A firm that rents robotics sets to schools needs a desktop robot arm kit on which students learn to build, wire and program a jointed arm. Each class assembles the arm, uses it for a few weeks and takes it apart again. Arms are driven into tables, screws are overtightened and small parts get lost, so the firm repairs by swapping single parts with hand tools.

The arm has five driven axes, moved by six of the hobby servos that the firm keeps as its only spare: 40.3 × 20 mm case, 55 g, half a turn of travel, 1.08 N m at stall and 429°/s unloaded at 6 V, with a 320 mm lead. The school provides the controller and the 6 V supply; the controller board needs a place on the arm. The base is screwed to the firm's 6 mm boards, through M3 holes on 66 × 99 mm. Tools have a 3 mm plate with two M3 clearance holes 21 mm apart. The rooms are dry and heated.

| Need | Target |
|---|---|
| Volume | 1,500 kits a year |
| Load, tool included | 150 g at any reach |
| Holding that load | 5 minutes, tool within 250 mm of the shoulder |
| Picking, tool straight down, its face 20 to 45 mm above the board | from 150 to 250 mm from the arm's turning axis |
| Swing from side to side | at least 160° |
| Jammed arm | no damage at full stall torque of any joint |
| Controller board with plugs | 40 × 35 mm, 25 mm high |
| Mass without controller | at most 0.9 kg |
| Longest rigid part, for the packing tray | 200 mm |
| Changing any servo | at most 30 minutes |
| Price to the firm | at most €150 |

## Design

**1. The stretched arm sets the loads**

The worst case is the arm level and straight with 150 g at its tip. I estimate 94 g for the upper arm, 165 g for the forearm with two servos and 90 g for the wrist with one. With the tool face 329 mm from the shoulder:

- Shoulder: 0.48 (load) + 0.26 (wrist) + 0.33 (forearm) + 0.06 (upper arm) = 1.13 N m.
- Elbow: 0.27 + 0.13 + 0.09 = 0.49 N m.
- Wrist pitch: 0.11 + 0.03 = 0.14 N m.
- Waist and tool roll carry little weight torque, only acceleration and an off-centre tool.

A jammed joint sees more: 1.08 N m from each servo. The structure is sized for that.

**2. The sixth servo goes to the shoulder**

Five axes leave one servo over. One servo cannot lift the stretched arm: 1.13 N m against 1.08 at stall. A 2:1 gear would double its torque but leave 90° of travel and add pieces to lose. Two servos facing each other give 2.16 N m and keep 180°. They turn in opposite senses, so the controller must reverse and trim one. Every joint is driven directly, through a splined horn.

**3. Link lengths from the picking zone and the tray**

The tool face lies 73 mm beyond the wrist axis, and the shoulder 36.5 mm ahead of the waist axis and 48.5 mm above the board. Picking at 250 mm with the face 45 mm up puts the wrist 225 mm from the shoulder; picking at 150 mm and 20 mm up brings it to 122 mm. Links of 146 and 110 mm span 256 mm straight and 105 mm at the elbow's full bend of 134°. The longest plate is 146 + 15 + 14 = 175 mm, so it fits the tray. Every further 10 mm of upper arm would add 0.04 N m at the shoulder.

**4. A waist that keeps weight off the servo**

Stretched out, the arm tilts the waist with about 1.4 N m. If its tip jams, that rises to about 2.5 N m: 2.16 from the shoulder pair, the rest from the forces on the shoulder, 36.5 mm ahead. Carried by the servo's 8.6 mm journal, that is 2.5/0.0086 = 291 N at each end. A 35 × 47 × 7 mm ball bearing spreads it over about 41 mm: 61 N. Its inner ring sits on a fixed hub, its outer ring in a cup under the turret.

The waist servo hangs upside down in the deck, its horn fixed to the hub. The spline has no centre screw and 0.5 mm of endwise float, so it carries no weight.

**5. Two plates, with the forearm between them**

With a single-plate upper arm, about 4 N of forearm, wrist and load would hang more than 20 mm to one side and twist the servo shaft. Two plates 55 mm apart hold the elbow at both ends: the servo horn on the near side, a 3 × 8 × 4 mm flanged bearing opposite. The wrist works the same way.

The forearm's plates are 25 mm apart. That leaves 0.4 mm behind the servos' bottoms. The forearm lies toward the far side so that its horns reach the near plate.

**6. 2 mm aluminium, cut without tools**

The price decides the process. Moulded links would need about six moulds; at an assumed €5,000 each that is €20 on every kit of the first year. Laser cutting needs none. Steel would weigh 2.9 times as much, and the arm's own weight already takes more than half of the shoulder's load.

Strength does not set the thickness: with one servo's stall torque in it, an upper-arm plate sees about 5 MPa. The threads do. The servo screws go into tapped plate, so there are no loose nuts there, and 2 mm holds 2.9 turns of M4 where 1.5 mm would hold 2.1. Flat plates are 6061-T6. Folded ones are 5052-H32, which takes a 2 mm inside radius.

**7. A wrist folded from one sheet**

The roll servo lies across the front of a fork, its ears on the outer face. Their 53.6 mm needs a flat, so the cheeks are 59 mm apart inside and leave 55 mm between the bends. The front face stands 47 mm from the pitch axis, so the servo's bottom clears the forearm's nose by 2 mm. At stall the driven cheek's neck, about 12 mm deep, sees 6 × 1,080/(2 × 12²) = 23 MPa.

Two equal discs follow. Two M3 studs 21 mm apart pass through both and stand 8 mm out: 3 mm of tool, 4 mm of lock nut and 1 mm over.

**8. The board turns with the arm**

The deck runs on behind the servo as a 46 × 44 mm shelf. All leads end there, so none crosses the waist. Leads 1 to 3 reach it themselves. Lead 4 needs a 150 mm extension, leads 5 and 6 need 500 mm ones. Two ties hold the arm's leads on the far side, with loops at shoulder and elbow.

**Making**

- Flat plates: laser-cut and tumbled; holes that locate something are drilled, tapped or reamed in a jig.
- Turret sides: one blank, folded left or right.
- Fork: folded first, then drilled and reamed, so that both pivot holes are in line.
- Hub and cup: turned, each bearing seat in one chucking with its shoulder.
- Upper-arm plates: both alike, with one reamed hole for the bearing or for access to the horn's screw.
- Bought: servos, horns, bearings, standoffs, screws, extension leads and ties.

**Assembly and service**

1. Press the waist bearing into its cup and onto the hub; add clamp ring, horn and spacers. This group can stay together between rentals.
2. Screw it to the foot, then fit floor, standoffs and deck. Lower the waist servo into its horn, which centres it, and tighten.
3. Build the near turret side with its upper-arm plate, then push the forearm into the elbow horn.
4. Fit the far side. The upper arm sets its place, so its flange is tightened last.
5. Slide the wrist on from the front, fit the discs, route the leads, screw the foot to its board and trim the shoulder pair.

The shoulder servos' ear screws are reached from outside, their centre screws with a bent key between the upper-arm plates. The elbow servo is the slowest to change, because the far side must come off.

**Check against the brief**

- 150 g at any reach: met for moves, at 52% of the shoulder's stall torque and 45% of the elbow's, with the load's centre at the tool face. Every 50 mm beyond it adds 0.07 N m.
- Holding for 5 minutes: to be tested. At 250 mm the shoulder needs about 0.98 N m; I assume that half of stall, 1.08 N m, can be held. At full stretch the load exceeds that. If the servos overheat, a shoulder spring must carry part of it.
- Picking zone: met, about 132 to 280 mm for 150 to 250 mm.
- Swing: met, 180° for 160°.
- Jammed arm: to be tested. The worst stress worked out for the metal, in the foot at the hub's screws, is 25 × 39/(23 × 2²/6) = 64 MPa, under half of its yield of 276 MPa, but the nylon tool horn takes 1.08/0.020 = 54 N at each screw, and the servo ears are plastic. If the horn gives, it must be aluminium. The shoulder pair can load the stretched elbow with 2.16 × 183/329 = 1.20 N m, above its stall torque, so its gears need checking. A stalled servo heats at 2.5 A; the controller must cut it off, how soon is still open.
- Controller board: met if laid across: 40 mm on the shelf's 44 mm, 35 mm in the 40.2 mm behind the deck's screw heads. Lengthwise, the screws' play can use up the spare 0.2 mm. 34 mm stays free above the shelf with the arm fully back.
- Mass: about 710 g by estimate; to be weighed.
- Longest part: met, 175 mm of 200 mm.
- Servo change: to be tested, on the elbow and on the wrist-pitch servo, whose lead must also be cut short and crimped again.
- Price: not costed. Laser-cut sheet of one thickness, shared blanks and a single servo type serve it. A costed parts list must show whether €150 holds.
- Volume: no process needs dedicated tooling beyond jigs.
- Board and tool fixings: met; the foot screws reach through boards up to 7 mm.
- Repair with hand tools: met for screwed parts. The bearings and clinched pivots need a press; the firm must be asked whether it will swap those groups whole.
- Overtightened screws: not shown. The torque that strips threads in 2 mm plate, also after many rebuilds, must be measured.

Open weak spots:

- There are no brakes, so the arm can sink without power. It needs a brake or spring, unless the firm agrees to a parking rest.
- It tips unless it is screwed down, which the instructions must put before power.
- The foot's middle is held down only from its ends and will give a little under the stretched arm; the drop at the tool is yet to be calculated.
- The shoulder can turn 15° below level, but the elbow can meet a long board from about 12° (146 sin a = 48.5 − 18.4), so the controller must stop it earlier.

design.py (build123d, millimetres) builds the pieces and their assembly, and ends with product, the parts list, where each made piece names the folder of its shop programs. Its other words: bodies: what moves as one, the first standing still; joins: how the copies of a body hold; joints: a tree, each at 0 in the pose drawn; cables: drawn only; order: each copy with the way it comes from, and how far; show: about six seconds of the product at work; stands: false if it is held, hung or bolted down; mounted: what a wall, door or bench holds; in_place: wound, tied or threaded where it sits; carries: the load of its use; yearly: how many are made in a year; spec: the ratings, loads, sizes and flows of such a product; drives: what moves each axis; tools: tool points with their payload. Part 1 of 2:

FILE: design.py
"""Desktop robot arm kit: aluminium plates, six standard hobby servos, five axes."""
from math import acos, atan2, cos, degrees, hypot, radians, sin

from build123d import *


# ---------------------------------------------------------------- Sheet and fasteners
SHEET = 2
BEND_R = 2
EDGE_R, SLOT_R = 1.5, 1  # corners of outlines and windows, and of narrow slots
M2, M3, M4 = 2, 3, 4
PITCH = {M2: 0.4, M3: 0.5, M4: 0.7}
M2_CLEAR, M3_CLEAR = 2.4, 3.4
M2_CLOSE, M3_CLOSE = 2.1, 3.1  # drilled in the jig where the screws locate a horn or a plate
NUT_AF, NUT_H, LOCK_NUT_H = 5.5, 2.4, 4  # M3
WASHER_D, WASHER_BORE, WASHER_T = 7, 3.2, 0.5  # ISO 7089 M3
SUNK_HEAD_D, SUNK_HEAD_H = 6.72, 1.86  # ISO 10642 M3
STANDOFF_AF, STANDOFF_THREAD, STUD_L = 4.7, 7, 6
LEAD_IN = 0.4
SPIGOT_PRESS, CUP_PRESS, IDLER_PRESS = 0.01, 0.02, 0.01  # of bearing rings on and in their seats

# ---------------------------------------------------------------- Servo MG996R: z = 0 at its bottom, shaft on z, lead toward +x
CASE_L, CASE_W, CASE_H, CASE_R = 40.3, 20, 36.6, 1.2
SHAFT_OFFSET = 10  # from the middle of the case toward the lead
CASE_SEAMS, SEAM_W = (3.8, 23.8), 0.3
CAP_LOW, CAP_SLOPE_L, CAP_RIDGE_W, CAP_RIDGE_FOOT, CAP_RIDGE_CREST = 32.3, 20, 17, 4, 6
LABEL_L, LABEL_W, LABEL_X, LABEL_DEPTH = 10, 15, -17.5, 0.2
BOSS_D, BOSS_TOP_D, BOSS_TOP = 14, 10.5, 38.6
EAR_SPAN, EAR_W, EAR_Z, EAR_T, EAR_R = 53.6, 18.4, 26.6, 2.5, 2.5
EAR_TOP = EAR_Z + EAR_T
EAR_PITCH, EAR_HOLE_D, EAR_GAP = (48, 10), 4.4, 2.6
RIB_SPAN, RIB_W, RIB_H = 49.5, 1.4, 1
CASE_SCREW_PITCH, CASE_SCREW_L, CASE_POCKET_D, CASE_POCKET_H = (35.5, 15), 25, 5.4, 1.6
CASE_THREAD_END = CASE_POCKET_H + CASE_SCREW_L + 1
GATE_MARK_D = 1.5
SPLINE_TEETH, SPLINE_D, SPLINE_ROOT_D, SPLINE_TOP, SPLINE_THREAD = 25, 5.9, 5.4, 42.9, 6
JOURNAL_D, JOURNAL_Z, RUNNING_PLAY = 6, 30, 0.05
SERVO_WINDOW, SERVO_WINDOW_R = (41, 20.5), 0.8  # standard-size servo bay
RIB_NOTCH = (50.5, 2)  # clears the ribs where a plate lies on top of the ears
BOOT_Z, BOOT_L, BOOT_D = 4.8, 5, 4  # rubber boot where the lead leaves the case
COLLAR_L, COLLAR_W = 2, 6.4  # the boot's stiff, tapered root
BOOT_NOTCH_W, BOOT_NOTCH_END = BOOT_D, 16.4  # passes boot and lead where a servo goes in bottom first
BOOT_MOUTH_W, BOOT_MOUTH_END = 7.2, 12.6  # and passes the collar

# Horns for the 25T spline, in the servo's coordinates
HORN_HUB_D, HORN_HUB_Z, HORN_T = 8, 39, 2
HORN_SEAT, HORN_SEAT_D = 44.4, 6.2
HORN_D, HORN_FACE, HORN_PCD = 21, 47.5, 14  # aluminium disc, tapped M2
HORN_BACK = HORN_FACE - HORN_T
ARM_HORN_L, ARM_HORN_TIP_D, ARM_HORN_ROOT_D, ARM_HORN_FACE = 36, 5.5, 10, 45
ARM_HORN_PITCH, ARM_HORN_SPARE_PITCH, ARM_HORN_SPARE_D = 20, 30, 1.5

SHOULDER_X, SHOULDER_Z = -36.5, 58.5
UPPER_L, FORE_L = 146, 110
UPPER_ANGLE, ELBOW_ANGLE, WRIST_ANGLE, ROLL_ANGLE = 120, 74, 5, 64

# ---------------------------------------------------------------- Foot: one quarter, mirrored both ways
FOOT_TOP = 12
FOOT_QUARTER = [(18.5, 32), (33.5, 43), (40, 43), (40, 56), (17, 56), (11.5, 47.5)]
FOOT_BOLTS, FOOT_SLOT_L = (66, 99), 8
FOOT_HOLES = (25.5, 46.5)
FOOT_WINDOW, FOOT_WINDOW_Y = (8, 17), 31.5
FOOT_SUNK_BORE, FOOT_SUNK_D = 4, 6.8  # the hub's screws are sunk, so that the foot can lie flat on a board

# ---------------------------------------------------------------- Waist bearing 6807 and its retainers
BEARING_BORE, BEARING_OD, BEARING_W, BEARING_EDGE = 35, 47, 7, 0.3
INNER_LAND_D, OUTER_LAND_D = 38, 44.5  # shoulders that touch one ring only
FOOT_SPACER_L, FOOT_SPACER_AF, FOOT_SPACER_THREAD = 6, 5.5, 5
HUB_FLANGE_T, HUB_PCD, HUB_BORE = 2, 29, 7
CLAMP_GAP = 0.2  # the inner ring stands proud of its spigot by more than its width strays
SPLINE_FLOAT = 0.5  # the waist spline has no centre screw and floats endwise in its horn, so it carries no weight
HUB_RECESS_D, CLAMP_RING_BORE = HORN_D + 0.2, 22
CUP_D, CUP_LIP = 50, 1
CUP_FLANGE_D, CUP_FLANGE_T = 60, 4
HUB_Z = FOOT_TOP + FOOT_SPACER_L
BEARING_Z = HUB_Z + HUB_FLANGE_T
FLOOR_Z = BEARING_Z + BEARING_W
FLOOR_TOP = FLOOR_Z + SHEET

# ---------------------------------------------------------------- Turret
FLOOR_HALF = [(-37, 38.5), (11, 38.5), (19, 24.5), (28, 24.5), (34, 17.5)]
FLOOR_HOLE = (29.5, 16.5)
POST_L, POST_R, POST_ANGLES = 12, 27, (22, -22, 145, -145)
DECK_Z = FLOOR_TOP + POST_L
DECK_TOP = DECK_Z + SHEET
DECK_HALF = [(-40, 16), (-36, 20), (22, 20), (22, 22), (65, 22), (68, 19)]
SHELF_HOLES = [((34, 11.5), 2.2), ((64.5, 11.5), 3)]
SHELF_SLOTS = [((53.5, 18), (19, 2.5)), ((53.5, -18), (19, 2.5)), ((53.5, 0), (22, 10)), ((33.5, 0), (9, 3))]
WAIST_SERVO_Z = DECK_TOP + EAR_TOP
HUB_SEAT = WAIST_SERVO_Z - HORN_FACE - SPLINE_FLOAT - HUB_Z

# Turret side, in the turret's x and z
FLANGE_X, FLANGE_L, FLANGE_W = -13, 48, 15
FLANGE_SCREW_PITCH, FLANGE_SCREW_Y, BEND_RELIEF_L = 28, 33.5, 16
SIDE_BEND_Z = FLOOR_TOP + SHEET + BEND_R
SIDE_OUTLINE = [(20.5, 37.5), (20.5, 56), (4.5, 77.5), (-5.5, 77.5), (-7.5, 73.5), (-34, 73.5), (-37, 77.5),
                (-56.5, 77.5), (-65.5, 50), (-65.5, 37), (-41, 37)]
SIDE_HOLES = [((-54, 72.5), M3_CLEAR), ((16.5, 53.5), 4), ((-61, 42), 4.5)]
SIDE_SLOTS = [((2.5, 68), (10.5, 58), 4), ((4.5, 40), (13, 40), 4.5)]

# ---------------------------------------------------------------- Upper arm: x from the shoulder to the elbow
UPPER_GAP = 55
UPPER_IN = UPPER_GAP / 2
UPPER_OUT = UPPER_IN + SHEET
SHOULDER_SERVO_Y = UPPER_IN + HORN_BACK
SIDE_OUT = SHOULDER_SERVO_Y - EAR_TOP
SHOULDER_R, ELBOW_R, KNEE_R = 15, 14, 6
UPPER_BACK = [(57, -4.5), (76, -5.5), (116, -17.5)]
UPPER_FRONT = [(123, 13), (75.5, 29.5), (50.5, 34), (25, 33.5)]
UPPER_HOLES = [((102, 10.5), 7), ((91.5, 14.5), 7), ((34, 11.5), 15.5)]
UPPER_WINDOW, UPPER_WINDOW_AT, UPPER_WINDOW_ANGLE = (33, 9.5), (66, 16), -2
UPPER_SLOT = ((102, -6), (113, -10), 4)
UPPER_STANDOFFS = [(88.5, -1.5), (26, 26.5)]
HORN_CLOCK = 15
HORN_PILOT_D = HORN_HUB_D + 0.3

# ---------------------------------------------------------------- Forearm: x from the elbow to the wrist
FORE_GAP = 25
FORE_SERVO_Z = UPPER_IN - HORN_FACE  # bottoms of its servos, from the arm's middle plane
FORE_NEAR = FORE_SERVO_Z + EAR_Z - SHEET
FORE_FAR = FORE_NEAR - FORE_GAP - SHEET
ELBOW_SERVO_ANGLE, PITCH_SERVO_ANGLE = 156, 15
FORE_END_R = 18.4
FORE_TAIL_ANGLES, FORE_NOSE_ANGLES = (113, 212), (-28, 58)
FORE_TOP = [(13, -23.5), (68, -27)]
FORE_BOTTOM = [(60, 3), (40, 3.5), (22, 5)]
FORE_WINDOW, FORE_WINDOW_AT, FORE_WINDOW_ANGLE = (32.5, 9.5), (53.5, -11.5), -5
FORE_STANDOFFS = [(68.5, -23), (36, -1)]
LEAD_NOTCH_X, LEAD_NOTCH_W = 13.5, 5.5  # in the idler plate's nose: it leads the pitch servo's wires out of the roll servo's way

# Idler opposite the elbow and wrist horns: flanged bearing F693ZZ
IDLER_BORE, IDLER_OD, IDLER_W, IDLER_FLANGE_D, IDLER_FLANGE_T = 3, 8, 4, 9.5, 0.9
IDLER_INNER_LAND_D, IDLER_OUTER_LAND_D, IDLER_EDGE = 4.5, 6.8, 0.15
IDLER_SEAT_D = IDLER_OD - IDLER_PRESS  # reamed; a light fit, as the flange and the clamped inner ring keep the bearing in
PIVOT_D, PIVOT_L, WRIST_PIVOT_L = 4.2, 6, 10  # self-clinching standoffs M3, flush with the idler plate's inner face

# ---------------------------------------------------------------- Wrist: x from the pitch axis to the tool
FORK_L = 47  # the roll servo's bottom clears the forearm's nose by 2 mm
FORK_IN = (UPPER_GAP + WRIST_PIVOT_L - PIVOT_L) / 2
FORK_OUT = FORK_IN + SHEET
FORK_HUB_R, FORK_WEB_H = 10.5, 26
FORK_BEND_X = FORK_L - SHEET - BEND_R
FORK_TOP = [(7, -10.5), (11, -3), (26, -3), (40, -10.5)]
FORK_BOTTOM = [(35, 10.5), (31, 13), (18, 13), (12, 8.5), (6, 10.5)]
FORK_SLOT_AT, FORK_SLOT = (23, 5), (15, 3.5)
FORK_WEB_TAPER = 3
FORK_NOTCH_L = 2  # the boot's notch runs through the bend and so far into the near cheek
DISC_D, DISC_GAP, DISC_STUD_PITCH = 28, 4, 21
DISC_BORE, DISC_NOTCH_W, DISC_NOTCH_R = 7, 3.2, 8

# ---------------------------------------------------------------- Leads
WIRE_D, WIRE_BEND_R = 1.3, 4
BOOT_FLEX = 30  # the two boots in the wrist bend toward their servos' bottoms
PLUG_L, PLUG_W, PLUG_T, PLUG_KEY, PLUG_PITCH, PLUG_CONTACT = 14, 8, 2.6, 0.7, 2.54, 1  # JR servo plug
SOCKET_L, SOCKET_DEPTH, SOCKET_WALL, SOCKET_PLAY, SOCKET_PIN_L = 18, 10, 0.8, 0.1, 6  # of an extension lead
# x, y and heading on the idler plate's outer face, where each plug has a straight way in past the standoffs' studs
SOCKET_PLACES = [(100.5, -5.5, 125), (72, -16, 5)]
TURRET_SOCKET_AT = (-47, 42)  # x and z on the far turret side's outer face
LAYER = WIRE_D + 0.2  # of leads that lie on each other
TIE_W, TIE_T, TIE_SPAN, TIE_HEAD = 2.5, 1, 5.8, 4  # a cable tie round three leads and a strip of plate
ARM_TIE_AT, ARM_TIE_ANGLE = (93.6, 20.6), 161  # between the upper arm's lower 7 mm hole and its front edge
TURRET_TIE_OFFSET, TURRET_TIE_ANGLE = 3.1, 108  # between the far side's top hole and its front edge

BOTTOM = (Align.CENTER, Align.CENTER, Align.MIN)
TOP = (Align.CENTER, Align.CENTER, Align.MAX)
FLIP = Rot(180, 0, 0)


# ================================================================ Points and patterns
def polar(radius, angle, centre=(0, 0)):
    return (centre[0] + radius * cos(radians(angle)), centre[1] + radius * sin(radians(angle)))


def tangent(centre, radius, point, side):
    """Where a line from the point touches the circle; side is 1 anticlockwise, -1 clockwise."""
    dx, dy = point[0] - centre[0], point[1] - centre[1]
    return polar(radius, degrees(atan2(dy, dx) + side * acos(radius / hypot(dx, dy))), centre)


def both_sides(half):
    """An outline from its half at +y, anticlockwise."""
    return [(x, -y) for x, y in half] + half[::-1]


def circle_of(diameter, count, start=0, centre=(0, 0)):
    return [polar(diameter / 2, start + 360 * k / count, centre) for k in range(count)]


def corners(pitch, centre=(0, 0)):
    return [(centre[0] + i * pitch[0] / 2, centre[1] + j * pitch[1] / 2) for i in (-1, 1) for j in (-1, 1)]


def sketch_corners(sketch, points):
    return [v for v in sketch.vertices() if any(hypot(v.X - x, v.Y - y) < 0.01 for x, y in points)]


def rims(part, diameter):
    return part.edges().filter_by(GeomType.CIRCLE).filter_by(lambda edge: abs(edge.radius - diameter / 2) < 1e-3)


CASE_MIDDLE = (-SHAFT_OFFSET, 0)
EAR_HOLES = corners(EAR_PITCH, CASE_MIDDLE)
CASE_SCREWS = corners(CASE_SCREW_PITCH, CASE_MIDDLE)
HORN_HOLES = circle_of(HORN_PCD, 4)
HUB_BOLTS, CLAMP_BOLTS = circle_of(HUB_PCD, 4, 45), circle_of(HUB_PCD, 4)
POSTS = [polar(POST_R, angle) for angle in POST_ANGLES]
FLANGE_SCREWS = corners((FLANGE_SCREW_PITCH, 2 * FLANGE_SCREW_Y), (FLANGE_X, 0))
ELBOW_AT, WRIST_AT = (UPPER_L, 0), (FORE_L, 0)
UPPER_HORN_HOLES = circle_of(HORN_PCD, 4, HORN_CLOCK) + circle_of(HORN_PCD, 4, HORN_CLOCK, ELBOW_AT)
FORE_SERVOS = [Rot(0, 0, ELBOW_SERVO_ANGLE), Pos(*WRIST_AT) * Rot(0, 0, PITCH_SERVO_ANGLE)]
SIDE_SERVO = Pos(SHOULDER_X, SHOULDER_Z) * Rot(0, 0, 180)
DISC_HORN_HOLES = circle_of(ARM_HORN_PITCH, 2)
DISC_STUDS = circle_of(DISC_STUD_PITCH, 2, 90)


def boot_notch(end):
    """At the lead end of the window of a servo whose shaft is at the origin."""
    mouth = SERVO_WINDOW[0] / 2 - SHAFT_OFFSET
    with BuildSketch(mode=Mode.PRIVATE) as notch:
        Polygon(*both_sides([(0, BOOT_MOUTH_W / 2), (mouth, BOOT_MOUTH_W / 2), (BOOT_MOUTH_END, BOOT_NOTCH_W / 2),
                             (end, BOOT_NOTCH_W / 2)]), align=None)
        fillet(notch.vertices().group_by(Axis.X)[-1], SLOT_R)
    return notch.sketch


def servo_bay(bottom_first=False):
    """Window and four M4 threads for a standard-size servo whose shaft is at the origin."""
    with BuildSketch(mode=Mode.PRIVATE) as bay:
        with Locations(CASE_MIDDLE):
            RectangleRounded(*SERVO_WINDOW, SERVO_WINDOW_R)
        if bottom_first:
            add(boot_notch(BOOT_NOTCH_END))
        else:
            with Locations(CASE_MIDDLE):
                SlotOverall(*RIB_NOTCH)
        with Locations(*EAR_HOLES):
            Circle(M4 / 2)
    return bay.sketch


def slot(start, end, width):
    with BuildSketch(mode=Mode.PRIVATE) as shape:
        SlotCenterPoint(((start[0] + end[0]) / 2, (start[1] + end[1]) / 2), end, width)
    return shape.sketch


# ================================================================ Base
def make_foot():
    right = both_sides(FOOT_QUARTER[::-1])
    with BuildPart() as foot:
        with BuildSketch() as outline:
            Polygon(*right, *[(-x, -y) for x, y in right], align=None)
            fillet(outline.vertices(), EDGE_R)
            with Locations(*corners((FOOT_BOLTS[0] - FOOT_SLOT_L, FOOT_BOLTS[1]))):
                SlotCenterToCenter(FOOT_SLOT_L, M3_CLEAR, mode=Mode.SUBTRACT)
            with Locations((0, FOOT_WINDOW_Y), (0, -FOOT_WINDOW_Y)):
                RectangleRounded(*FOOT_WINDOW, EDGE_R, mode=Mode.SUBTRACT)
        extrude(amount=SHEET)
        with Locations(*corners(FOOT_HOLES)):
            Hole(M3_CLEAR / 2)
        with Locations(FLIP), Locations(*HUB_BOLTS):
            CounterSinkHole(FOOT_SUNK_BORE / 2, FOOT_SUNK_D / 2, counter_sink_angle=90)
    return foot.part


HUB_SPIGOT_D = BEARING_BORE + SPIGOT_PRESS
HUB_H = HUB_FLANGE_T + BEARING_W - CLAMP_GAP


def make_bearing_hub():
    """Stands still: the inner ring sits on its spigot, the waist horn in its recess."""
    with BuildPart() as hub:
        with BuildSketch(Plane.XZ) as section:
            Polygon((HUB_BORE / 2, 0), (INNER_LAND_D / 2, 0), (INNER_LAND_D / 2, HUB_FLANGE_T),
                    (HUB_SPIGOT_D / 2, HUB_FLANGE_T), (HUB_SPIGOT_D / 2, HUB_H), (HUB_RECESS_D / 2, HUB_H),
                    (HUB_RECESS_D / 2, HUB_SEAT), (HUB_BORE / 2, HUB_SEAT), align=None)
            chamfer(section.vertices().group_by(Axis.Y)[-1] + sketch_corners(section, [(INNER_LAND_D / 2, 0)]), LEAD_IN)
        revolve(axis=Axis.Z)
        with Locations(*HUB_BOLTS, *CLAMP_BOLTS):
            Hole(M3 / 2)
        with Locations(*HORN_HOLES):
            Hole(M2_CLEAR / 2)
    return hub.part


def make_clamp_ring():
    with BuildPart() as ring:
        Cylinder(INNER_LAND_D / 2, SHEET, align=BOTTOM)
        Hole(CLAMP_RING_BORE / 2)
        with Locations(*CLAMP_BOLTS):
            Hole(M3_CLEAR / 2)
    return ring.part


CUP_H = CUP_LIP + BEARING_W
CUP_SEAT_D = BEARING_OD - CUP_PRESS


def make_bearing_cup():
    """Turns with the turret. The outer ring is pressed in flush, so the floor lies flat on the flange and shuts the ring in."""
    under_flange = CUP_H - CUP_FLANGE_T
    with BuildPart() as cup:
        with BuildSketch(Plane.XZ) as section:
            Polygon((OUTER_LAND_D / 2, 0), (CUP_D / 2, 0), (CUP_D / 2, under_flange), (CUP_FLANGE_D / 2, under_flange),
                    (CUP_FLANGE_D / 2, CUP_H), (CUP_SEAT_D / 2, CUP_H), (CUP_SEAT_D / 2, CUP_LIP),
                    (OUTER_LAND_D / 2, CUP_LIP), align=None)
            chamfer(section.vertices().group_by(Axis.Y)[-1] + sketch_corners(section, [(CUP_D / 2, 0)]), LEAD_IN)
        revolve(axis=Axis.Z)
        with Locations(*POSTS):
            Hole(M3 / 2)
    return cup.part


# ================================================================ Turret
def make_turret_floor():
    with BuildPart() as floor:
        with BuildSketch() as outline:
            Polygon(*both_sides(FLOOR_HALF), align=None)
            fillet(outline.vertices(), EDGE_R)
        extrude(amount=SHEET)
        Hole(OUTER_LAND_D / 2)
        with Locations(*POSTS, *FLANGE_SCREWS):
            Hole(M3_CLEAR / 2)
        with Locations(*both_sides([FLOOR_HOLE])):
            Hole(M3 / 2)
    return floor.part


def make_deck_and_shelf():
    """Carries the waist servo upside down, and behind it the shelf for the buyer's control board."""
    with BuildPart() as deck:
        with BuildSketch() as outline:
            Polygon(*both_sides(DECK_HALF), align=None)
            fillet(outline.vertices(), SERVO_WINDOW_R)
            add(servo_bay(), mode=Mode.SUBTRACT)
            for at, size in SHELF_SLOTS:
                with Locations(at):
                    RectangleRounded(*size, SLOT_R, mode=Mode.SUBTRACT)
        extrude(amount=SHEET)
        with Locations(*POSTS):
            Hole(M3_CLEAR / 2)
        for at, diameter in SHELF_HOLES:
            with Locations(*both_sides([at])):
                Hole(diameter / 2)
    return deck.part


def turret_side_wall():
    """The upright part of a turret side, above its bend."""
    with BuildSketch(mode=Mode.PRIVATE) as wall:
        Polygon((FLANGE_X - FLANGE_L / 2, SIDE_BEND_Z), (FLANGE_X + FLANGE_L / 2, SIDE_BEND_Z), *SIDE_OUTLINE, align=None)
        fillet(sketch_corners(wall, SIDE_OUTLINE), EDGE_R)
        add(SIDE_SERVO * servo_bay(), mode=Mode.SUBTRACT)
        for at, diameter in SIDE_HOLES:
            with Locations(at):
                Circle(diameter / 2, mode=Mode.SUBTRACT)
        for start, end, width in SIDE_SLOTS:
            add(slot(start, end, width), mode=Mode.SUBTRACT)
    return wall.sketch


def turret_side_flange():
    """Seen from above, with the side's outer face at y = 0."""
    outer_r = BEND_R + SHEET
    with BuildSketch(mode=Mode.PRIVATE) as flange:
        with Locations((FLANGE_X, outer_r)):
            Rectangle(FLANGE_L, FLANGE_W - outer_r, align=(Align.CENTER, Align.MIN))
        fillet(flange.vertices().group_by(Axis.Y)[-1], EDGE_R)
        with Locations(*[(x, SIDE_OUT - y) for x, y in FLANGE_SCREWS if y > 0]):
            Circle(M3_CLEAR / 2, mode=Mode.SUBTRACT)
    return flange.sketch


def make_near_turret_side():
    """Outer face at y = 0, flange bent toward +y."""
    outer_r = BEND_R + SHEET
    with BuildPart() as side:
        with BuildSketch(Plane.YZ.offset(FLANGE_X)):
            with Locations((outer_r, SIDE_BEND_Z)):
                Circle(outer_r)
                Circle(BEND_R, mode=Mode.SUBTRACT)
                Rectangle(outer_r, outer_r, align=Align.MAX, mode=Mode.INTERSECT)
        extrude(amount=FLANGE_L / 2, both=True)
        with Locations((FLANGE_X, 0, FLOOR_TOP)):
            Box(BEND_RELIEF_L, 2 * outer_r, outer_r, align=BOTTOM, mode=Mode.SUBTRACT)
        with BuildSketch(Plane.XY.offset(FLOOR_TOP)):
            add(turret_side_flange())
        extrude(amount=SHEET)
        with BuildSketch(Plane.XZ):
            add(turret_side_wall())
        extrude(amount=-SHEET)
    return side.part


def make_far_turret_side():
    with BuildPart() as side:
        add(make_near_turret_side())
        mirror(about=Plane.XZ, mode=Mode.REPLACE)
    return side.part


# ================================================================ Arm
def make_upper_arm_plate():
    """Both plates are alike: the reamed hole at the elbow takes the idler, or lets the horn's screw through."""
    back = [tangent((0, 0), SHOULDER_R, UPPER_BACK[0], -1), *UPPER_BACK, tangent(ELBOW_AT, ELBOW_R, UPPER_BACK[-1], 1)]
    front = [tangent(ELBOW_AT, ELBOW_R, UPPER_FRONT[0], -1), *UPPER_FRONT, tangent((0, 0), SHOULDER_R, UPPER_FRONT[-1], 1)]
    with BuildPart() as plate:
        with BuildSketch() as outline:
            with BuildLine():
                Polyline(*back)
                ThreePointArc(back[-1], (UPPER_L + ELBOW_R, 0), front[0])
                Polyline(*front)
                ThreePointArc(front[-1], (-SHOULDER_R, 0), back[0])
            make_face()
            fillet(sketch_corners(outline, UPPER_BACK + UPPER_FRONT), KNEE_R)
            with Locations(UPPER_WINDOW_AT):
                RectangleRounded(*UPPER_WINDOW, EDGE_R, rotation=UPPER_WINDOW_ANGLE, mode=Mode.SUBTRACT)
            add(slot(*UPPER_SLOT), mode=Mode.SUBTRACT)
        extrude(amount=SHEET)
        for at, diameter in [*UPPER_HOLES, ((0, 0), HORN_PILOT_D), (ELBOW_AT, IDLER_SEAT_D)]:
            with Locations(at):
                Hole(diameter / 2)
        chamfer(rims(plate, IDLER_SEAT_D).sort_by(Axis.Z)[0], LEAD_IN)
        with Locations(*UPPER_STANDOFFS):
            Hole(M3_CLOSE / 2)
        with Locations(*UPPER_HORN_HOLES):
            Hole(M2_CLOSE / 2)
    return plate.part


def forearm_outline():
    tail = [polar(FORE_END_R, angle) for angle in FORE_TAIL_ANGLES]
    nose = [polar(FORE_END_R, angle, WRIST_AT) for angle in FORE_NOSE_ANGLES]
    with BuildSketch(mode=Mode.PRIVATE) as outline:
        with BuildLine():
            Polyline(tail[1], *FORE_TOP, nose[0])
            ThreePointArc(nose[0], (FORE_L + FORE_END_R, 0), nose[1])
            Polyline(nose[1], *FORE_BOTTOM, tail[0])
            ThreePointArc(tail[0], (-FORE_END_R, 0), tail[1])
        make_face()
        fillet(outline.vertices(), 2 * EDGE_R)
        with Locations(FORE_WINDOW_AT):
            RectangleRounded(*FORE_WINDOW, EDGE_R, rotation=FORE_WINDOW_ANGLE, mode=Mode.SUBTRACT)
    return outline.sketch


def make_forearm_servo_plate():
    with BuildPart() as plate:
        with BuildSketch():
            add(forearm_outline())
            for place in FORE_SERVOS:
                add(place * servo_bay(bottom_first=True), mode=Mode.SUBTRACT)
        extrude(amount=SHEET)
        with Locations(*FORE_STANDOFFS):
            Hole(M3_CLOSE / 2)
    return plate.part


def make_forearm_idler_plate():
    """The standoffs' studs centre in its threads, and so hold both pivots on their servos' axes."""
    with BuildPart() as plate:
        with BuildSketch():
            add(forearm_outline())
            with Locations(FORE_SERVOS[1] * Pos(LEAD_NOTCH_X, 0)):
                RectangleRounded(FORE_END_R, LEAD_NOTCH_W, SLOT_R, align=(Align.MIN, Align.CENTER), mode=Mode.SUBTRACT)
        extrude(amount=SHEET)
        with Locations((0, 0), WRIST_AT):
            Hole(PIVOT_D / 2)  # for the idler pivots
        with Locations(*FORE_STANDOFFS):
            Hole(M3 / 2)
    return plate.part


# ================================================================ Wrist
FORK_WEB_HALF_W = FORK_IN - BEND_R
FORK_WEB = Plane((FORK_L, 0, 0), x_dir=(0, 0, 1), z_dir=(1, 0, 0))


def fork_cheek():
    top = [(0, -FORK_HUB_R), *FORK_TOP, (FORK_BEND_X, -FORK_HUB_R)]
    bottom = [(FORK_BEND_X, FORK_HUB_R), *FORK_BOTTOM, (0, FORK_HUB_R)]
    with BuildSketch(mode=Mode.PRIVATE) as cheek:
        with BuildLine():
            Polyline(*top, *bottom)
            ThreePointArc(bottom[-1], (-FORK_HUB_R, 0), top[0])
        make_face()
        fillet(sketch_corners(cheek, FORK_TOP + FORK_BOTTOM), 2 * EDGE_R)
        with Locations(FORK_SLOT_AT):
            RectangleRounded(*FORK_SLOT, SLOT_R, mode=Mode.SUBTRACT)
        Circle(IDLER_SEAT_D / 2, mode=Mode.SUBTRACT)
    return cheek.sketch


def fork_web():
    """Across the wrist: the roll servo lies in its middle, lead toward the near cheek."""
    shoulder = FORK_WEB_HALF_W - FORK_WEB_TAPER
    with BuildSketch(mode=Mode.PRIVATE) as web:
        Polygon(*both_sides([(-FORK_WEB_HALF_W, FORK_HUB_R), (-shoulder, FORK_WEB_H / 2), (shoulder, FORK_WEB_H / 2),
                             (FORK_WEB_HALF_W, FORK_HUB_R)]), align=None)
        RectangleRounded(*SERVO_WINDOW, SERVO_WINDOW_R, mode=Mode.SUBTRACT)
    return web.sketch


def fork_notch(end):
    """The roll servo's boot notch, from the middle of the web."""
    return Pos(SHAFT_OFFSET, 0) * boot_notch(end - SHAFT_OFFSET)


def make_wrist_fork():
    """Pitch axis on z, horn cheek at +z, idler cheek at -z."""
    outer_r = BEND_R + SHEET
    with BuildPart() as fork:
        with BuildSketch(Plane.XZ):
            with Locations((FORK_BEND_X, FORK_WEB_HALF_W)):
                Circle(outer_r)
                Circle(BEND_R, mode=Mode.SUBTRACT)
                Rectangle(outer_r, outer_r, align=Align.MIN, mode=Mode.INTERSECT)
            mirror(about=Plane.XZ)
        extrude(amount=FORK_HUB_R, both=True)
        with BuildSketch(FORK_WEB):
            add(fork_web())
        extrude(amount=-SHEET)
        for z in (FORK_IN, -FORK_OUT):
            with BuildSketch(Plane.XY.offset(z)):
                add(fork_cheek())
            extrude(amount=SHEET)
        with BuildSketch(FORK_WEB):
            add(fork_notch(FORK_OUT + SLOT_R))
        extrude(amount=-outer_r, mode=Mode.SUBTRACT)
        with BuildSketch(Plane.XY.offset(FORK_IN)), Locations((FORK_BEND_X, 0)):
            RectangleRounded(2 * FORK_NOTCH_L, BOOT_NOTCH_W, SLOT_R)
        extrude(amount=SHEET, mode=Mode.SUBTRACT)
        with Locations((0, 0, FORK_OUT)), Locations(*HORN_HOLES):
            Hole(M2_CLOSE / 2, SHEET)
        chamfer(rims(fork, IDLER_SEAT_D).sort_by(Axis.Z)[0], LEAD_IN)
        with Locations(FORK_WEB), Locations(*corners(EAR_PITCH)):
            Hole(M3 / 2, SHEET)
    return fork.part


def make_tool_disc():
    """Two alike: the inner one on the horn, the outer one for a gripper, magnet or suction cup."""
    with BuildPart() as disc:
        with BuildSketch():
            Circle(DISC_D / 2)
            with PolarLocations(0, 4, start_angle=45):
                add(slot((DISC_NOTCH_R, 0), (DISC_D / 2, 0), DISC_NOTCH_W), mode=Mode.SUBTRACT)
        extrude(amount=SHEET)
        Hole(DISC_BORE / 2)
        with Locations(*DISC_STUDS):
            Hole(M3_CLEAR / 2)
        with Locations(*DISC_HORN_HOLES):
            Hole(M2 / 2)
    return disc.part


# ================================================================ Bought: servo, horns, plugs
CASE_FRONT, CASE_BACK = CASE_L / 2 - SHAFT_OFFSET, -CASE_L / 2 - SHAFT_OFFSET


def make_servo_case():
    with BuildPart() as case:
        with BuildSketch(), Locations(CASE_MIDDLE):
            RectangleRounded(CASE_L, CASE_W, CASE_R)
        extrude(amount=CASE_H)
        # Gear cap: it slopes away from the shaft on both sides of a ridge
        with BuildSketch(Plane.XZ):
            Polygon((CASE_BACK, CAP_LOW), (CASE_BACK + CAP_SLOPE_L, CASE_H), (CASE_BACK, CASE_H), align=None)
        extrude(amount=CASE_W / 2, both=True, mode=Mode.SUBTRACT)
        with BuildSketch(Plane.XZ):
            Polygon((CASE_BACK + CAP_RIDGE_FOOT, CAP_LOW), (0, CAP_LOW), (0, CASE_H), (CASE_BACK + CAP_RIDGE_CREST, CASE_H), align=None)
        extrude(amount=CAP_RIDGE_W / 2, both=True)
        with Locations((LABEL_X, 0, CASE_H)):
            Box(LABEL_L, LABEL_W, LABEL_DEPTH, align=TOP, mode=Mode.SUBTRACT)
        with Locations((0, 0, CASE_H)):
            Cone(BOSS_D / 2, BOSS_TOP_D / 2, BOSS_TOP - CASE_H, align=BOTTOM)
        # Ears with open holes and a rib each
        with BuildSketch(Plane.XY.offset(EAR_Z)):
            with Locations(CASE_MIDDLE):
                RectangleRounded(EAR_SPAN, EAR_W, EAR_R)
            with Locations(*EAR_HOLES):
                Circle(EAR_HOLE_D / 2, mode=Mode.SUBTRACT)
            with Locations(*corners((EAR_SPAN, EAR_PITCH[1]), CASE_MIDDLE)):
                Rectangle(EAR_SPAN - EAR_PITCH[0], EAR_GAP, mode=Mode.SUBTRACT)
        extrude(amount=EAR_T)
        with Locations((*CASE_MIDDLE, EAR_TOP)):
            Box(RIB_SPAN, RIB_W, RIB_H, align=BOTTOM)
        # Seams of bottom cover, body and gear cap
        for z in CASE_SEAMS:
            with BuildSketch(Plane.XY.offset(z)), Locations(CASE_MIDDLE):
                Rectangle(CASE_L, CASE_W)
                RectangleRounded(CASE_L - 2 * SEAM_W, CASE_W - 2 * SEAM_W, CASE_R, mode=Mode.SUBTRACT)
            extrude(amount=SEAM_W, mode=Mode.SUBTRACT)
        with BuildSketch(Plane.XY.offset(BOOT_Z)):
            Polygon(*both_sides([(CASE_FRONT - SEAM_W, COLLAR_W / 2), (CASE_FRONT + COLLAR_L, BOOT_D / 2)]), align=None)
        extrude(amount=BOOT_D / 2, both=True)
        with Locations(*CASE_SCREWS):
            Cylinder(CASE_POCKET_D / 2, CASE_POCKET_H, align=BOTTOM, mode=Mode.SUBTRACT)
            Cylinder(M2 / 2, CASE_THREAD_END, align=BOTTOM, mode=Mode.SUBTRACT)
        with Locations(CASE_MIDDLE):
            Cylinder(GATE_MARK_D / 2, LABEL_DEPTH, align=BOTTOM, mode=Mode.SUBTRACT)
        with Locations((0, 0, BOSS_TOP)):
            Hole(JOURNAL_D / 2 + RUNNING_PLAY, BOSS_TOP - JOURNAL_Z)
    return case.part


def spline(grow=0):
    """The 25T spline of standard-size servos."""
    with BuildSketch(mode=Mode.PRIVATE) as teeth:
        Polygon(*[polar((SPLINE_ROOT_D if k % 2 else SPLINE_D) / 2 + grow, 180 * k / SPLINE_TEETH)
                  for k in range(2 * SPLINE_TEETH)], align=None)
    return teeth.sketch


def make_servo_shaft():
    with BuildPart() as shaft:
        with Locations((0, 0, JOURNAL_Z)):
            Cylinder(JOURNAL_D / 2, BOSS_TOP - JOURNAL_Z, align=BOTTOM)
        with BuildSketch(Plane.XY.offset(BOSS_TOP)):
            add(spline())
        extrude(amount=SPLINE_TOP - BOSS_TOP)
        with Locations((0, 0, SPLINE_TOP)):
            Hole(M3 / 2, SPLINE_THREAD)
    return shaft.part


def horn(top, face):
    """A splined hub with a lead-in, under the sketch top, whose outer face lies at face."""
    with BuildPart() as part:
        with Locations((0, 0, HORN_HUB_Z)):
            Cylinder(HORN_HUB_D / 2, face - HORN_HUB_Z, align=BOTTOM)
        with BuildSketch(Plane.XY.offset(face)):
            add(top)
        extrude(amount=-HORN_T)
        with BuildSketch(Plane.XY.offset(HORN_HUB_Z)):
            add(spline(grow=0.01))
        extrude(amount=SPLINE_TOP - HORN_HUB_Z, mode=Mode.SUBTRACT)
        with Locations((0, 0, HORN_HUB_Z)):
            Cone(SPLINE_D / 2 + LEAD_IN, SPLINE_D / 2 - LEAD_IN, 2 * LEAD_IN, align=BOTTOM, mode=Mode.SUBTRACT)
        with Locations((0, 0, face)):
            CounterBoreHole(M3_CLEAR / 2, HORN_SEAT_D / 2, face - HORN_SEAT)
    return part.part


def make_disc_horn():
    with BuildSketch() as top:
        Circle(HORN_D / 2)
        with Locations(*HORN_HOLES):
            Circle(M2 / 2, mode=Mode.SUBTRACT)
    return horn(top.sketch, HORN_FACE)


def make_arm_horn():
    reach = (ARM_HORN_L - ARM_HORN_TIP_D) / 2
    with BuildSketch() as top:
        Polygon(*both_sides([(-reach, ARM_HORN_TIP_D / 2), (0, ARM_HORN_ROOT_D / 2), (reach, ARM_HORN_TIP_D / 2)]), align=None)
        with Locations((reach, 0), (-reach, 0)):
            Circle(ARM_HORN_TIP_D / 2)
        with Locations(*DISC_HORN_HOLES):
            Circle(M2_CLOSE / 2, mode=Mode.SUBTRACT)
        with Locations(*circle_of(ARM_HORN_SPARE_PITCH, 2)):
            Circle(ARM_HORN_SPARE_D / 2, mode=Mode.SUBTRACT)
    return horn(top.sketch, ARM_HORN_FACE)


def plug_section(grow=0):
    """Two chamfers key it."""
    with BuildSketch(mode=Mode.PRIVATE) as section:
        Rectangle(PLUG_W + 2 * grow, PLUG_T + 2 * grow)
        chamfer(section.vertices().group_by(Axis.Y)[-1], PLUG_KEY)
    return section.sketch


def make_plug():
    """Lead at x = 0, contacts at the far end, key on top: brown at +y, red in the middle, orange at -y."""
    with BuildPart() as plug:
        with BuildSketch(Plane.YZ):
            add(plug_section())
        extrude(amount=PLUG_L)
        with BuildSketch(Plane.YZ.offset(PLUG_L)), GridLocations(PLUG_PITCH, 0, 3, 1):
            Rectangle(PLUG_CONTACT, PLUG_CONTACT)
        extrude(amount=-PLUG_L / 2, mode=Mode.SUBTRACT)
    return plug.part


SOCKET_W, SOCKET_T = (size + 2 * (SOCKET_PLAY + SOCKET_WALL) for size in (PLUG_W, PLUG_T))


def make_socket():
    """Mouth at x = 0, lead at the far end, its wires in the plug's order."""
    with BuildPart() as socket:
        Box(SOCKET_L, SOCKET_W, SOCKET_T, align=(Align.MIN, Align.CENTER, Align.CENTER))
        with BuildSketch(Plane.YZ):
            add(plug_section(grow=SOCKET_PLAY))
        extrude(amount=SOCKET_DEPTH, mode=Mode.SUBTRACT)
        with BuildSketch(Plane.YZ.offset(SOCKET_DEPTH)), GridLocations(PLUG_PITCH, 0, 3, 1):
            Rectangle(PLUG_CONTACT, PLUG_CONTACT)
        extrude(amount=-SOCKET_PIN_L)
    return socket.part


def make_cable_tie():
    """As pulled tight, with the plate's outer face at z = 0 and the leads along x."""
    room = SHEET + 3 * LAYER
    with BuildPart() as tie:
        with BuildSketch(Plane.YZ), Locations((0, room / 2 - SHEET)):
            RectangleRounded(TIE_SPAN + 2 * TIE_T, room + 2 * TIE_T, TIE_T)
            Rectangle(TIE_SPAN, room, mode=Mode.SUBTRACT)
        extrude(amount=TIE_W / 2, both=True)
        with Locations((0, 0, room - SHEET)):
            Box(TIE_HEAD, TIE_HEAD, 3 * TIE_T, align=BOTTOM)
    return tie.part


# ================================================================ Bought: bearings and fasteners
def make_inner_ring(bore, land, width, edge):
    with BuildPart() as ring:
        Cylinder(land / 2, width, align=BOTTOM)
        Hole(bore / 2)
        chamfer(rims(ring, bore), edge)
    return ring.part


def make_outer_ring(outside, land, inner_land, width, edge, flange=None):
    """With its balls and the two shields, which lie a little below its faces."""
    with BuildPart() as ring:
        Cylinder(outside / 2, width, align=BOTTOM)
        chamfer(rims(ring, outside), edge)
        if flange:
            Cylinder(flange[0] / 2, flange[1], align=BOTTOM)
        Hole(inner_land / 2 + RUNNING_PLAY)
        with Locations((0, 0, 0), (0, 0, width)):
            Cylinder(land / 2, 2 * edge, mode=Mode.SUBTRACT)
    return ring.part


def make_cap_screw(d, length):
    """ISO 4762."""
    head_d, key = {M3: (5.5, 2.5), M4: (7, 3)}[d]
    with BuildPart() as screw:
        Cylinder(head_d / 2, d, align=BOTTOM)
        chamfer(screw.edges().sort_by(Axis.Z)[-1], d / 10)
        Cylinder(d / 2, length, align=TOP)
        with BuildSketch(Plane.XY.offset(d)):
            RegularPolygon(key / 2, 6, major_radius=False)
        extrude(amount=-0.55 * d, mode=Mode.SUBTRACT)
    return screw.part


def make_pan_screw(d, length):
    """ISO 7045."""
    head_d, head_h = {M2: (4, 1.6), M3: (5.6, 2.4)}[d]
    with BuildPart() as screw:
        Cylinder(head_d / 2, head_h, align=BOTTOM)
        fillet(screw.edges().sort_by(Axis.Z)[-1], head_h / 2)
        Cylinder(d / 2, length, align=TOP)
        with BuildSketch(Plane.XY.offset(head_h)):
            Rectangle(d, d / 5)
            Rectangle(d / 5, d)
        extrude(amount=-head_h / 2, mode=Mode.SUBTRACT)
    return screw.part


def make_sunk_screw(length):
    """ISO 10642 M3."""
    key = 2
    with BuildPart() as screw:
        Cone(M3 / 2, SUNK_HEAD_D / 2, SUNK_HEAD_H, align=TOP)
        Cylinder(M3 / 2, length, align=TOP)
        with BuildSketch():
            RegularPolygon(key / 2, 6, major_radius=False)
        extrude(amount=-key / 2, mode=Mode.SUBTRACT)
    return screw.part


def make_nut(lock=False):
    """ISO 4032 M3, or ISO 10511 with its crown and nylon ring."""
    with BuildPart() as nut:
        with BuildSketch():
            RegularPolygon(NUT_AF / 2, 6, major_radius=False)
        extrude(amount=NUT_H)
        if lock:
            Cylinder(0.95 * NUT_AF / 2, LOCK_NUT_H, align=BOTTOM)
            fillet(nut.edges().sort_by(Axis.Z)[-1], M3 / 8)
        Hole(M3 / 2)
    return nut.part


def make_standoff(length, stud=False, across=STANDOFF_AF, tapped=STANDOFF_THREAD):
    """Brass hexagon tapped M3 at both ends, or with a stud at its foot."""
    with BuildPart() as standoff:
        with BuildSketch():
            RegularPolygon(across / 2, 6, major_radius=False)
        extrude(amount=length)
        with Locations((0, 0, length)):
            Hole(M3 / 2, tapped)
        if stud:
            Cylinder(M3 / 2, STUD_L, align=TOP)
        else:
            Hole(M3 / 2, tapped)
    return standoff.part


def make_sleeve(outside, bore, length):
    """A washer or a self-clinching standoff."""
    with BuildPart() as sleeve:
        Cylinder(outside / 2, length, align=BOTTOM)
        Hole(bore / 2)
    return sleeve.part


# ================================================================ Frames of the links; in the arm's, z points to the near side
UPPER = Plane((SHOULDER_X, 0, SHOULDER_Z), x_dir=(1, 0, 0), z_dir=(0, -1, 0)).location * Rot(0, 0, UPPER_ANGLE)
FORE = UPPER * Pos(*ELBOW_AT) * Rot(0, 0, ELBOW_ANGLE)
WRIST = FORE * Pos(*WRIST_AT) * Rot(0, 0, WRIST_ANGLE)
FORK = WRIST * Pos(0, 0, UPPER_IN - FORK_IN)
ROLL_SERVO = FORK * FORK_WEB.location * Pos(SHAFT_OFFSET, 0, -EAR_Z)
TOOL = ROLL_SERVO * Rot(0, 0, ROLL_ANGLE)
DISC_Z = (ARM_HORN_FACE, ARM_HORN_FACE + SHEET + DISC_GAP)

# Servos 1 to 6: waist, near shoulder, far shoulder, elbow, wrist pitch, tool roll
SERVOS = [
    Pos(0, 0, WAIST_SERVO_Z) * FLIP,
    *[Plane((SHOULDER_X, side * SHOULDER_SERVO_Y, SHOULDER_Z), x_dir=(-1, 0, 0), z_dir=(0, -side, 0)).location for side in (-1, 1)],
    *[FORE * place * Pos(0, 0, FORE_SERVO_Z) for place in FORE_SERVOS],
    ROLL_SERVO,
]
# Their shafts, each turned with the link that it drives
SHAFTS = [
    SERVOS[0],
    UPPER * Rot(0, 0, HORN_CLOCK) * Pos(0, 0, SHOULDER_SERVO_Y) * FLIP,
    UPPER * Rot(0, 0, HORN_CLOCK) * Pos(0, 0, -SHOULDER_SERVO_Y),
    UPPER * Pos(*ELBOW_AT, FORE_SERVO_Z) * Rot(0, 0, HORN_CLOCK),
    WRIST * Pos(0, 0, FORE_SERVO_Z),
    TOOL,
]
DISC_HORNS = [SHAFTS[0] * Pos(0, 0, SPLINE_FLOAT), *SHAFTS[1:5]]
PIVOTS = [FORE * Pos(*axis, FORE_FAR + SHEET) * FLIP for axis in ((0, 0), WRIST_AT)]
# Each idler's flange lies on the outer face of its plate, and its inner ring on the end of its pivot
IDLERS = [pivot * Pos(0, 0, length + IDLER_W) * FLIP for pivot, length in zip(PIVOTS, (PIVOT_L, WRIST_PIVOT_L))]


def at(points, z, frame=Location(), down=False):
    """Places on a pattern; down turns the piece over."""
    return [frame * Pos(x, y, z) * (FLIP if down else Location()) for x, y in points]


def world(frame, x, y, z):
    return (frame * Pos(x, y, z)).position


def heading(frame, x, y, z):
    return world(frame, x, y, z) - frame.position


# The sockets of the extensions for leads 4, 5 and 6
SOCKETS = [Pos(TURRET_SOCKET_AT[0], SIDE_OUT + SOCKET_T / 2, TURRET_SOCKET_AT[1]) * Rot(-90, 0, 0),
           *[FORE * Pos(x, y, FORE_FAR - SOCKET_T / 2) * Rot(0, 0, angle) for x, y, angle in SOCKET_PLACES]]
# The free plugs trail from the turret, key up or down as their flat leads fall: x, y, heading and roll of those of leads 1 to 3 and 6,
# and of the three extensions
PLUG_PLACES = [(150, 110, 130, 0), (125, 20, 80, 0), (-255, 88, 128, 0), (-208, -25, 218, 180),
               (-20, 108, 20, 180), (-18, 122, 20, 0), (-18, 135, 20, 180)]
TRAILING = [Pos(x, y, PLUG_T) * Rot(0, 0, angle) * Rot(roll, 0, 0) for x, y, angle, roll in PLUG_PLACES]
PLUGS = [*TRAILING[:3], *[socket * Pos(SOCKET_DEPTH - PLUG_L, 0) for socket in SOCKETS[:2]], *TRAILING[3:]]
TIES = [UPPER * Pos(*ARM_TIE_AT, -UPPER_OUT) * Rot(0, 0, ARM_TIE_ANGLE) * FLIP,
        Pos(SIDE_HOLES[0][0][0], SIDE_OUT, SIDE_HOLES[0][0][1]) * Rot(-90, 0, TURRET_TIE_ANGLE) * Pos(0, TURRET_TIE_OFFSET)]

if __name__ == "__main__":
    upper_arm_plate, tool_disc = make_upper_arm_plate(), make_tool_disc()
    servo_case, servo_shaft, disc_horn = make_servo_case(), make_servo_shaft(), make_disc_horn()
    idler_inner = make_inner_ring(IDLER_BORE, IDLER_INNER_LAND_D, IDLER_W, IDLER_EDGE)
    idler_outer = make_outer_ring(IDLER_OD, IDLER_OUTER_LAND_D, IDLER_INNER_LAND_D, IDLER_W, IDLER_EDGE, (IDLER_FLANGE_D, IDLER_FLANGE_T))
    foot_spacer = make_standoff(FOOT_SPACER_L, stud=True, across=FOOT_SPACER_AF, tapped=FOOT_SPACER_THREAD)
    post, fore_standoff = make_standoff(POST_L, stud=True), make_standoff(FORE_GAP, stud=True)
    upper_standoff, tool_spacer = make_standoff(UPPER_GAP), make_standoff(DISC_GAP)
    washer, nut, lock_nut = make_sleeve(WASHER_D, WASHER_BORE, WASHER_T), make_nut(), make_nut(lock=True)
    plug, socket, cable_tie = make_plug(), make_socket(), make_cable_tie()
    m3x6, m3x8, m3x10, m3x12, m3x16 = (make_cap_screw(M3, length) for length in (6, 8, 10, 12, 16))
    m4x6, centre_screw, sunk_screw = make_cap_screw(M4, 6), make_pan_screw(M3, 6), make_sunk_screw(6)
    m2x4, m2x8, case_screw = (make_pan_screw(M2, length) for length in (4, 8, CASE_SCREW_L))
    flange_holes = sorted(FLANGE_SCREWS, key=lambda xy: xy[1])

    assembly = Compound(children=[
        Pos(0, 0, FOOT_TOP - SHEET) * make_foot(),  # Foot-1
        *[p * m3x12 for p in at(corners(FOOT_BOLTS), FOOT_TOP)],  # Foot screw
        *[p * nut for p in at(corners(FOOT_BOLTS), FOOT_TOP - SHEET, down=True)],  # Foot nut
        *[p * foot_spacer for p in at(HUB_BOLTS, HUB_Z, down=True)],  # Foot spacer
        Pos(0, 0, HUB_Z) * make_bearing_hub(),  # Bearing hub-1
        Pos(0, 0, BEARING_Z) * make_inner_ring(BEARING_BORE, INNER_LAND_D, BEARING_W, BEARING_EDGE),  # Waist inner ring-1
        Pos(0, 0, BEARING_Z) * make_outer_ring(BEARING_OD, OUTER_LAND_D, INNER_LAND_D, BEARING_W, BEARING_EDGE),  # Waist outer ring-1
        Pos(0, 0, FLOOR_Z) * make_clamp_ring(),  # Clamp ring-1
        *[p * m3x8 for p in at(CLAMP_BOLTS, FLOOR_TOP)],  # Clamp screw
        *[p * sunk_screw for p in at(HUB_BOLTS, FOOT_TOP - SHEET + (FOOT_SUNK_D - SUNK_HEAD_D) / 2, down=True)],  # Hub screw
        Pos(0, 0, BEARING_Z - CUP_LIP) * make_bearing_cup(),  # Bearing cup-1
        Pos(0, 0, FLOOR_Z) * make_turret_floor(),  # Turret floor-1
        *[p * post for p in at(POSTS, FLOOR_TOP)],  # Deck standoff
        Pos(0, 0, DECK_Z) * make_deck_and_shelf(),  # Deck and shelf-1
        *[p * m3x6 for p in at(POSTS, DECK_TOP)],  # Deck screw
        Pos(0, -SIDE_OUT, 0) * make_near_turret_side(),  # Near turret side-1
        Pos(0, SIDE_OUT, 0) * make_far_turret_side(),  # Far turret side-1
        *[p * m3x10 for p in at(flange_holes, FLOOR_Z, down=True)],  # Flange screw
        *[p * lock_nut for p in at(flange_holes, FLOOR_TOP + SHEET)],  # Flange nut
        *[UPPER * Pos(0, 0, z) * upper_arm_plate for z in (UPPER_IN, -UPPER_OUT)],  # Upper arm plate
        *[p * upper_standoff for p in at(UPPER_STANDOFFS, -UPPER_IN, UPPER)],  # Upper arm standoff
        *[p * m3x6 for p in at(UPPER_STANDOFFS, UPPER_OUT, UPPER) + at(UPPER_STANDOFFS, -UPPER_OUT, UPPER, down=True)],  # Upper arm screw
        FORE * Pos(0, 0, FORE_NEAR) * make_forearm_servo_plate(),  # Forearm servo plate-1

        FORE * Pos(0, 0, FORE_FAR) * make_forearm_idler_plate(),  # Forearm idler plate-1
        *[p * fore_standoff for p in at(FORE_STANDOFFS, FORE_FAR + SHEET, FORE)],  # Forearm standoff
        *[p * m3x6 for p in at(FORE_STANDOFFS, FORE_NEAR + SHEET, FORE)],  # Forearm screw
        PIVOTS[0] * make_sleeve(PIVOT_D, M3, PIVOT_L),  # Idler pivot-1
        PIVOTS[1] * make_sleeve(PIVOT_D, M3, WRIST_PIVOT_L),  # Wrist idler pivot-1
        *[p * idler_inner for p in IDLERS],  # Idler inner ring
        *[p * idler_outer for p in IDLERS],  # Idler outer ring
        IDLERS[0] * FLIP * m3x8,  # Elbow idler screw-1
        IDLERS[1] * FLIP * m3x8,  # Wrist idler screw-1
        FORK * make_wrist_fork(),  # Wrist fork-1
        *[p * servo_case for p in SERVOS],  # Servo case
        *[p * servo_shaft for p in SHAFTS],  # Servo shaft
        *[p * case_screw for servo in SERVOS for p in at(CASE_SCREWS, CASE_POCKET_H, servo, down=True)],  # Case screw
        *[p * m4x6 for servo in SERVOS[:3] for p in at(EAR_HOLES, EAR_Z, servo, down=True)],  # Ear screw
        *[p * m4x6 for servo in SERVOS[3:5] for p in at(EAR_HOLES, EAR_TOP, servo)],  # Ear screw
        *[p * washer for p in at(EAR_HOLES, EAR_TOP, ROLL_SERVO)],  # Roll ear washer
        *[p * m3x6 for p in at(EAR_HOLES, EAR_TOP + WASHER_T, ROLL_SERVO)],  # Roll ear screw
        *[p * disc_horn for p in DISC_HORNS],  # Disc horn
        *[p * m2x8 for p in at(HORN_HOLES, HUB_Z, down=True)],  # Waist horn screw
        *[p * m2x4 for shaft in SHAFTS[1:3] for p in at(HORN_HOLES, HORN_BACK - SHEET, shaft, down=True)],  # Horn screw
        *[p * m2x4 for shaft in SHAFTS[3:5] for p in at(HORN_HOLES, HORN_FACE + SHEET, shaft)],  # Horn screw
        *[p * Pos(0, 0, HORN_SEAT) * m3x6 for p in SHAFTS[1:3]],  # Shoulder centre screw
        *[p * Pos(0, 0, HORN_SEAT) * centre_screw for p in SHAFTS[3:]],  # Centre screw
        TOOL * make_arm_horn(),  # Arm horn-1
        *[TOOL * Pos(0, 0, z) * tool_disc for z in DISC_Z],  # Tool disc
        *[p * m2x4 for p in at(DISC_HORN_HOLES, ARM_HORN_FACE - HORN_T, TOOL, down=True)],  # Arm horn screw
        *[p * m3x16 for p in at(DISC_STUDS, ARM_HORN_FACE, TOOL, down=True)],  # Tool screw
        *[p * tool_spacer for p in at(DISC_STUDS, DISC_Z[0] + SHEET, TOOL)],  # Tool spacer
        *[p * lock_nut for p in at(DISC_STUDS, DISC_Z[1] + SHEET, TOOL)],  # Tool nut
        *[p * plug for p in PLUGS],  # Plug
        *[p * socket for p in SOCKETS],  # Extension socket
        *[p * cable_tie for p in TIES],  # Cable tie
    ])


# ================================================================ Product
Y, Z = Vector(0, 1, 0), Vector(0, 0, 1)
FORWARD = heading(WRIST, 1, 0, 0)
SERVO_BODIES = ["turret", "turret", "turret", "forearm", "forearm", "wrist"]
SERVO = "hobby servo MG996R 4.8-7.2 V 2.5 A stall, metal gears, with driver board and potentiometer"
WAIST_BEARING = "ball bearing 6807ZZ 35x47x7"
IDLER_BEARING = "flanged ball bearing F693ZZ 3x8x4"
STALL, SPEED = 1.08, 429  # N m, and degrees a second without load, at 6 V; no lasting torque is published, so half of stall is taken
# An estimate, tool included. With the arm level and straight it asks 52% of the shoulder pair's stall torque, which they
# give for a move but not for minutes on end; within 300 mm of the shoulder it asks no more than half
PAYLOAD_KG = 0.15
TOOL_REACH = FORK_L - EAR_Z + DISC_Z[1] + SHEET  # from the wrist's pitch axis to the tool face
PICK_Z, CARRY_Z = 45, 90


def copies(name, first, last=None):
    return [f"{name}-{k}" for k in range(first, (last or first) + 1)]


def four(name, n):
    return copies(name, 4 * n - 3, 4 * n)


FREE_PLUGS = [*copies("Plug", 1, 3), *copies("Plug", 6, 9)]


def ear_screws(n):
    """What goes through a servo's ears, in its order."""
    return [four("Roll ear washer", 1), four("Roll ear screw", 1)] if n == 6 else [four("Ear screw", n)]


def servo_fixed(n):
    return [f"Servo case-{n}", *four("Case screw", n), *sum(ear_screws(n), [])]


def servo_output(n):
    """Shaft and disc horn of servos 2 to 5, with their fasteners."""
    centre = f"Shoulder centre screw-{n - 1}" if n < 4 else f"Centre screw-{n - 3}"
    return [f"Servo shaft-{n}", f"Disc horn-{n}", centre, *four("Horn screw", n - 1)]


def drive(joint, n, servos=1):
    return {"joint": joint, "by": [f"Servo case-{n}", f"Servo shaft-{n}"], "rated": servos * STALL / 2, "peak": servos * STALL, "speed": SPEED}


def put(names, way=None, travel=30):
    step = {"put": [names] if isinstance(names, str) else names}
    return step if way is None else {**step, "from": way, "travel": travel}


def fit_servo(n, way):
    unit = [f"Servo case-{n}", f"Servo shaft-{n}", *four("Case screw", n)]
    return [put(unit, way, 45), *[put(names, way) for names in ear_screws(n)]]


def fit_horn(n, way):
    return [put(f"Disc horn-{n}", way, 12), put(four("Horn screw", n - 1), -way, 12)]


def press_idler(n):
    """By its outer ring and up to its flange, with the bare plate on an anvil."""
    return put([f"Idler inner ring-{n}", f"Idler outer ring-{n}"], Y)


def tool_down(waist, reach, height, roll):
    """The joints' values that point the tool straight down, its face so far before the waist axis and above the table."""
    forward, up = reach + SHOULDER_X, height + TOOL_REACH - SHOULDER_Z
    span = hypot(forward, up)
    bend = 180 - degrees(acos((UPPER_L ** 2 + FORE_L ** 2 - span ** 2) / (2 * UPPER_L * FORE_L)))
    upper = degrees(atan2(up, -forward) - acos((UPPER_L ** 2 + span ** 2 - FORE_L ** 2) / (2 * UPPER_L * span)))
    return {"waist": waist, "shoulder": round(upper - UPPER_ANGLE), "elbow": round(bend - ELBOW_ANGLE),
            "wrist pitch": round(270 - upper - bend - WRIST_ANGLE), "tool roll": roll}


def thread(d, start, end, male=False):
    return {"male": male, "d": d, "pitch": PITCH[d], "from": start, "to": end}


def plate(folder, material="aluminium 6061-T6"):
    return {"folder": folder, "material": material, "finish": "aluminium"}


def black(standard):
    return {"bought": standard, "finish": "blackened steel"}


def zinc(standard):
    return {"bought": standard, "finish": "zinc steel"}


def standoff(length, grams, stud=False, tapped=STANDOFF_THREAD):
    foot = thread(M3, [0, 0, 0], [0, 0, -STUD_L if stud else tapped], male=stud)
    return {"bought": f"brass hex standoff M3x{length} {'male-female' if stud else 'female-female'}", "material": "brass C360",
            "finish": "brass", "grams": grams, "threads": [thread(M3, [0, 0, length], [0, 0, length - tapped]), foot]}


def steel(name, grams):
    return {"bought": name, "material": "bearing steel 100Cr6", "finish": "steel", "grams": grams}


def nylon(name, grams):
    return {"bought": name, "material": "PA6", "finish": "black plastic", "grams": grams}


def on(body, frame, *points):
    return [(body, world(frame, *point), None) for point in points]


def along(body, frame):
    """A place that a lead passes along the frame's x, its wires side by side along y."""
    return (body, frame.position, frame)


def bent(frame, radius, angle):
    """The frame at the end of a flatwise bend toward its -z."""
    return frame * Pos(0, 0, -radius) * Rot(0, angle, 0) * Pos(0, 0, radius)


def ribbon(*stations):
    """Three wires side by side through the stations, of which the first and the last are given by along. Brown starts at the first's -y."""
    legs = [(b[1] - a[1]).normalized() for a, b in zip(stations, stations[1:])]
    across, rows = heading(stations[0][2], 0, 1, 0), []
    for k, (body, point, frame) in enumerate(stations):
        way = (legs[k - 1] + legs[k]).normalized() if frame is None else heading(frame, 1, 0, 0)
        side = across - way * across.dot(way) if frame is None else heading(frame, 0, 1, 0)
        across = side.normalized() * (1 if side.dot(across) > 0 else -1)
        rows.append((body, point, way, across))
    return [{"d": WIRE_D, "finish": f"{colour} plastic", "through": [[body, point + across * side * WIRE_D, way] for body, point, way, across in rows]}
            for side, colour in ((-1, "#5a2a18"), (0, "#d8281c"), (1, "#f08a28"))]
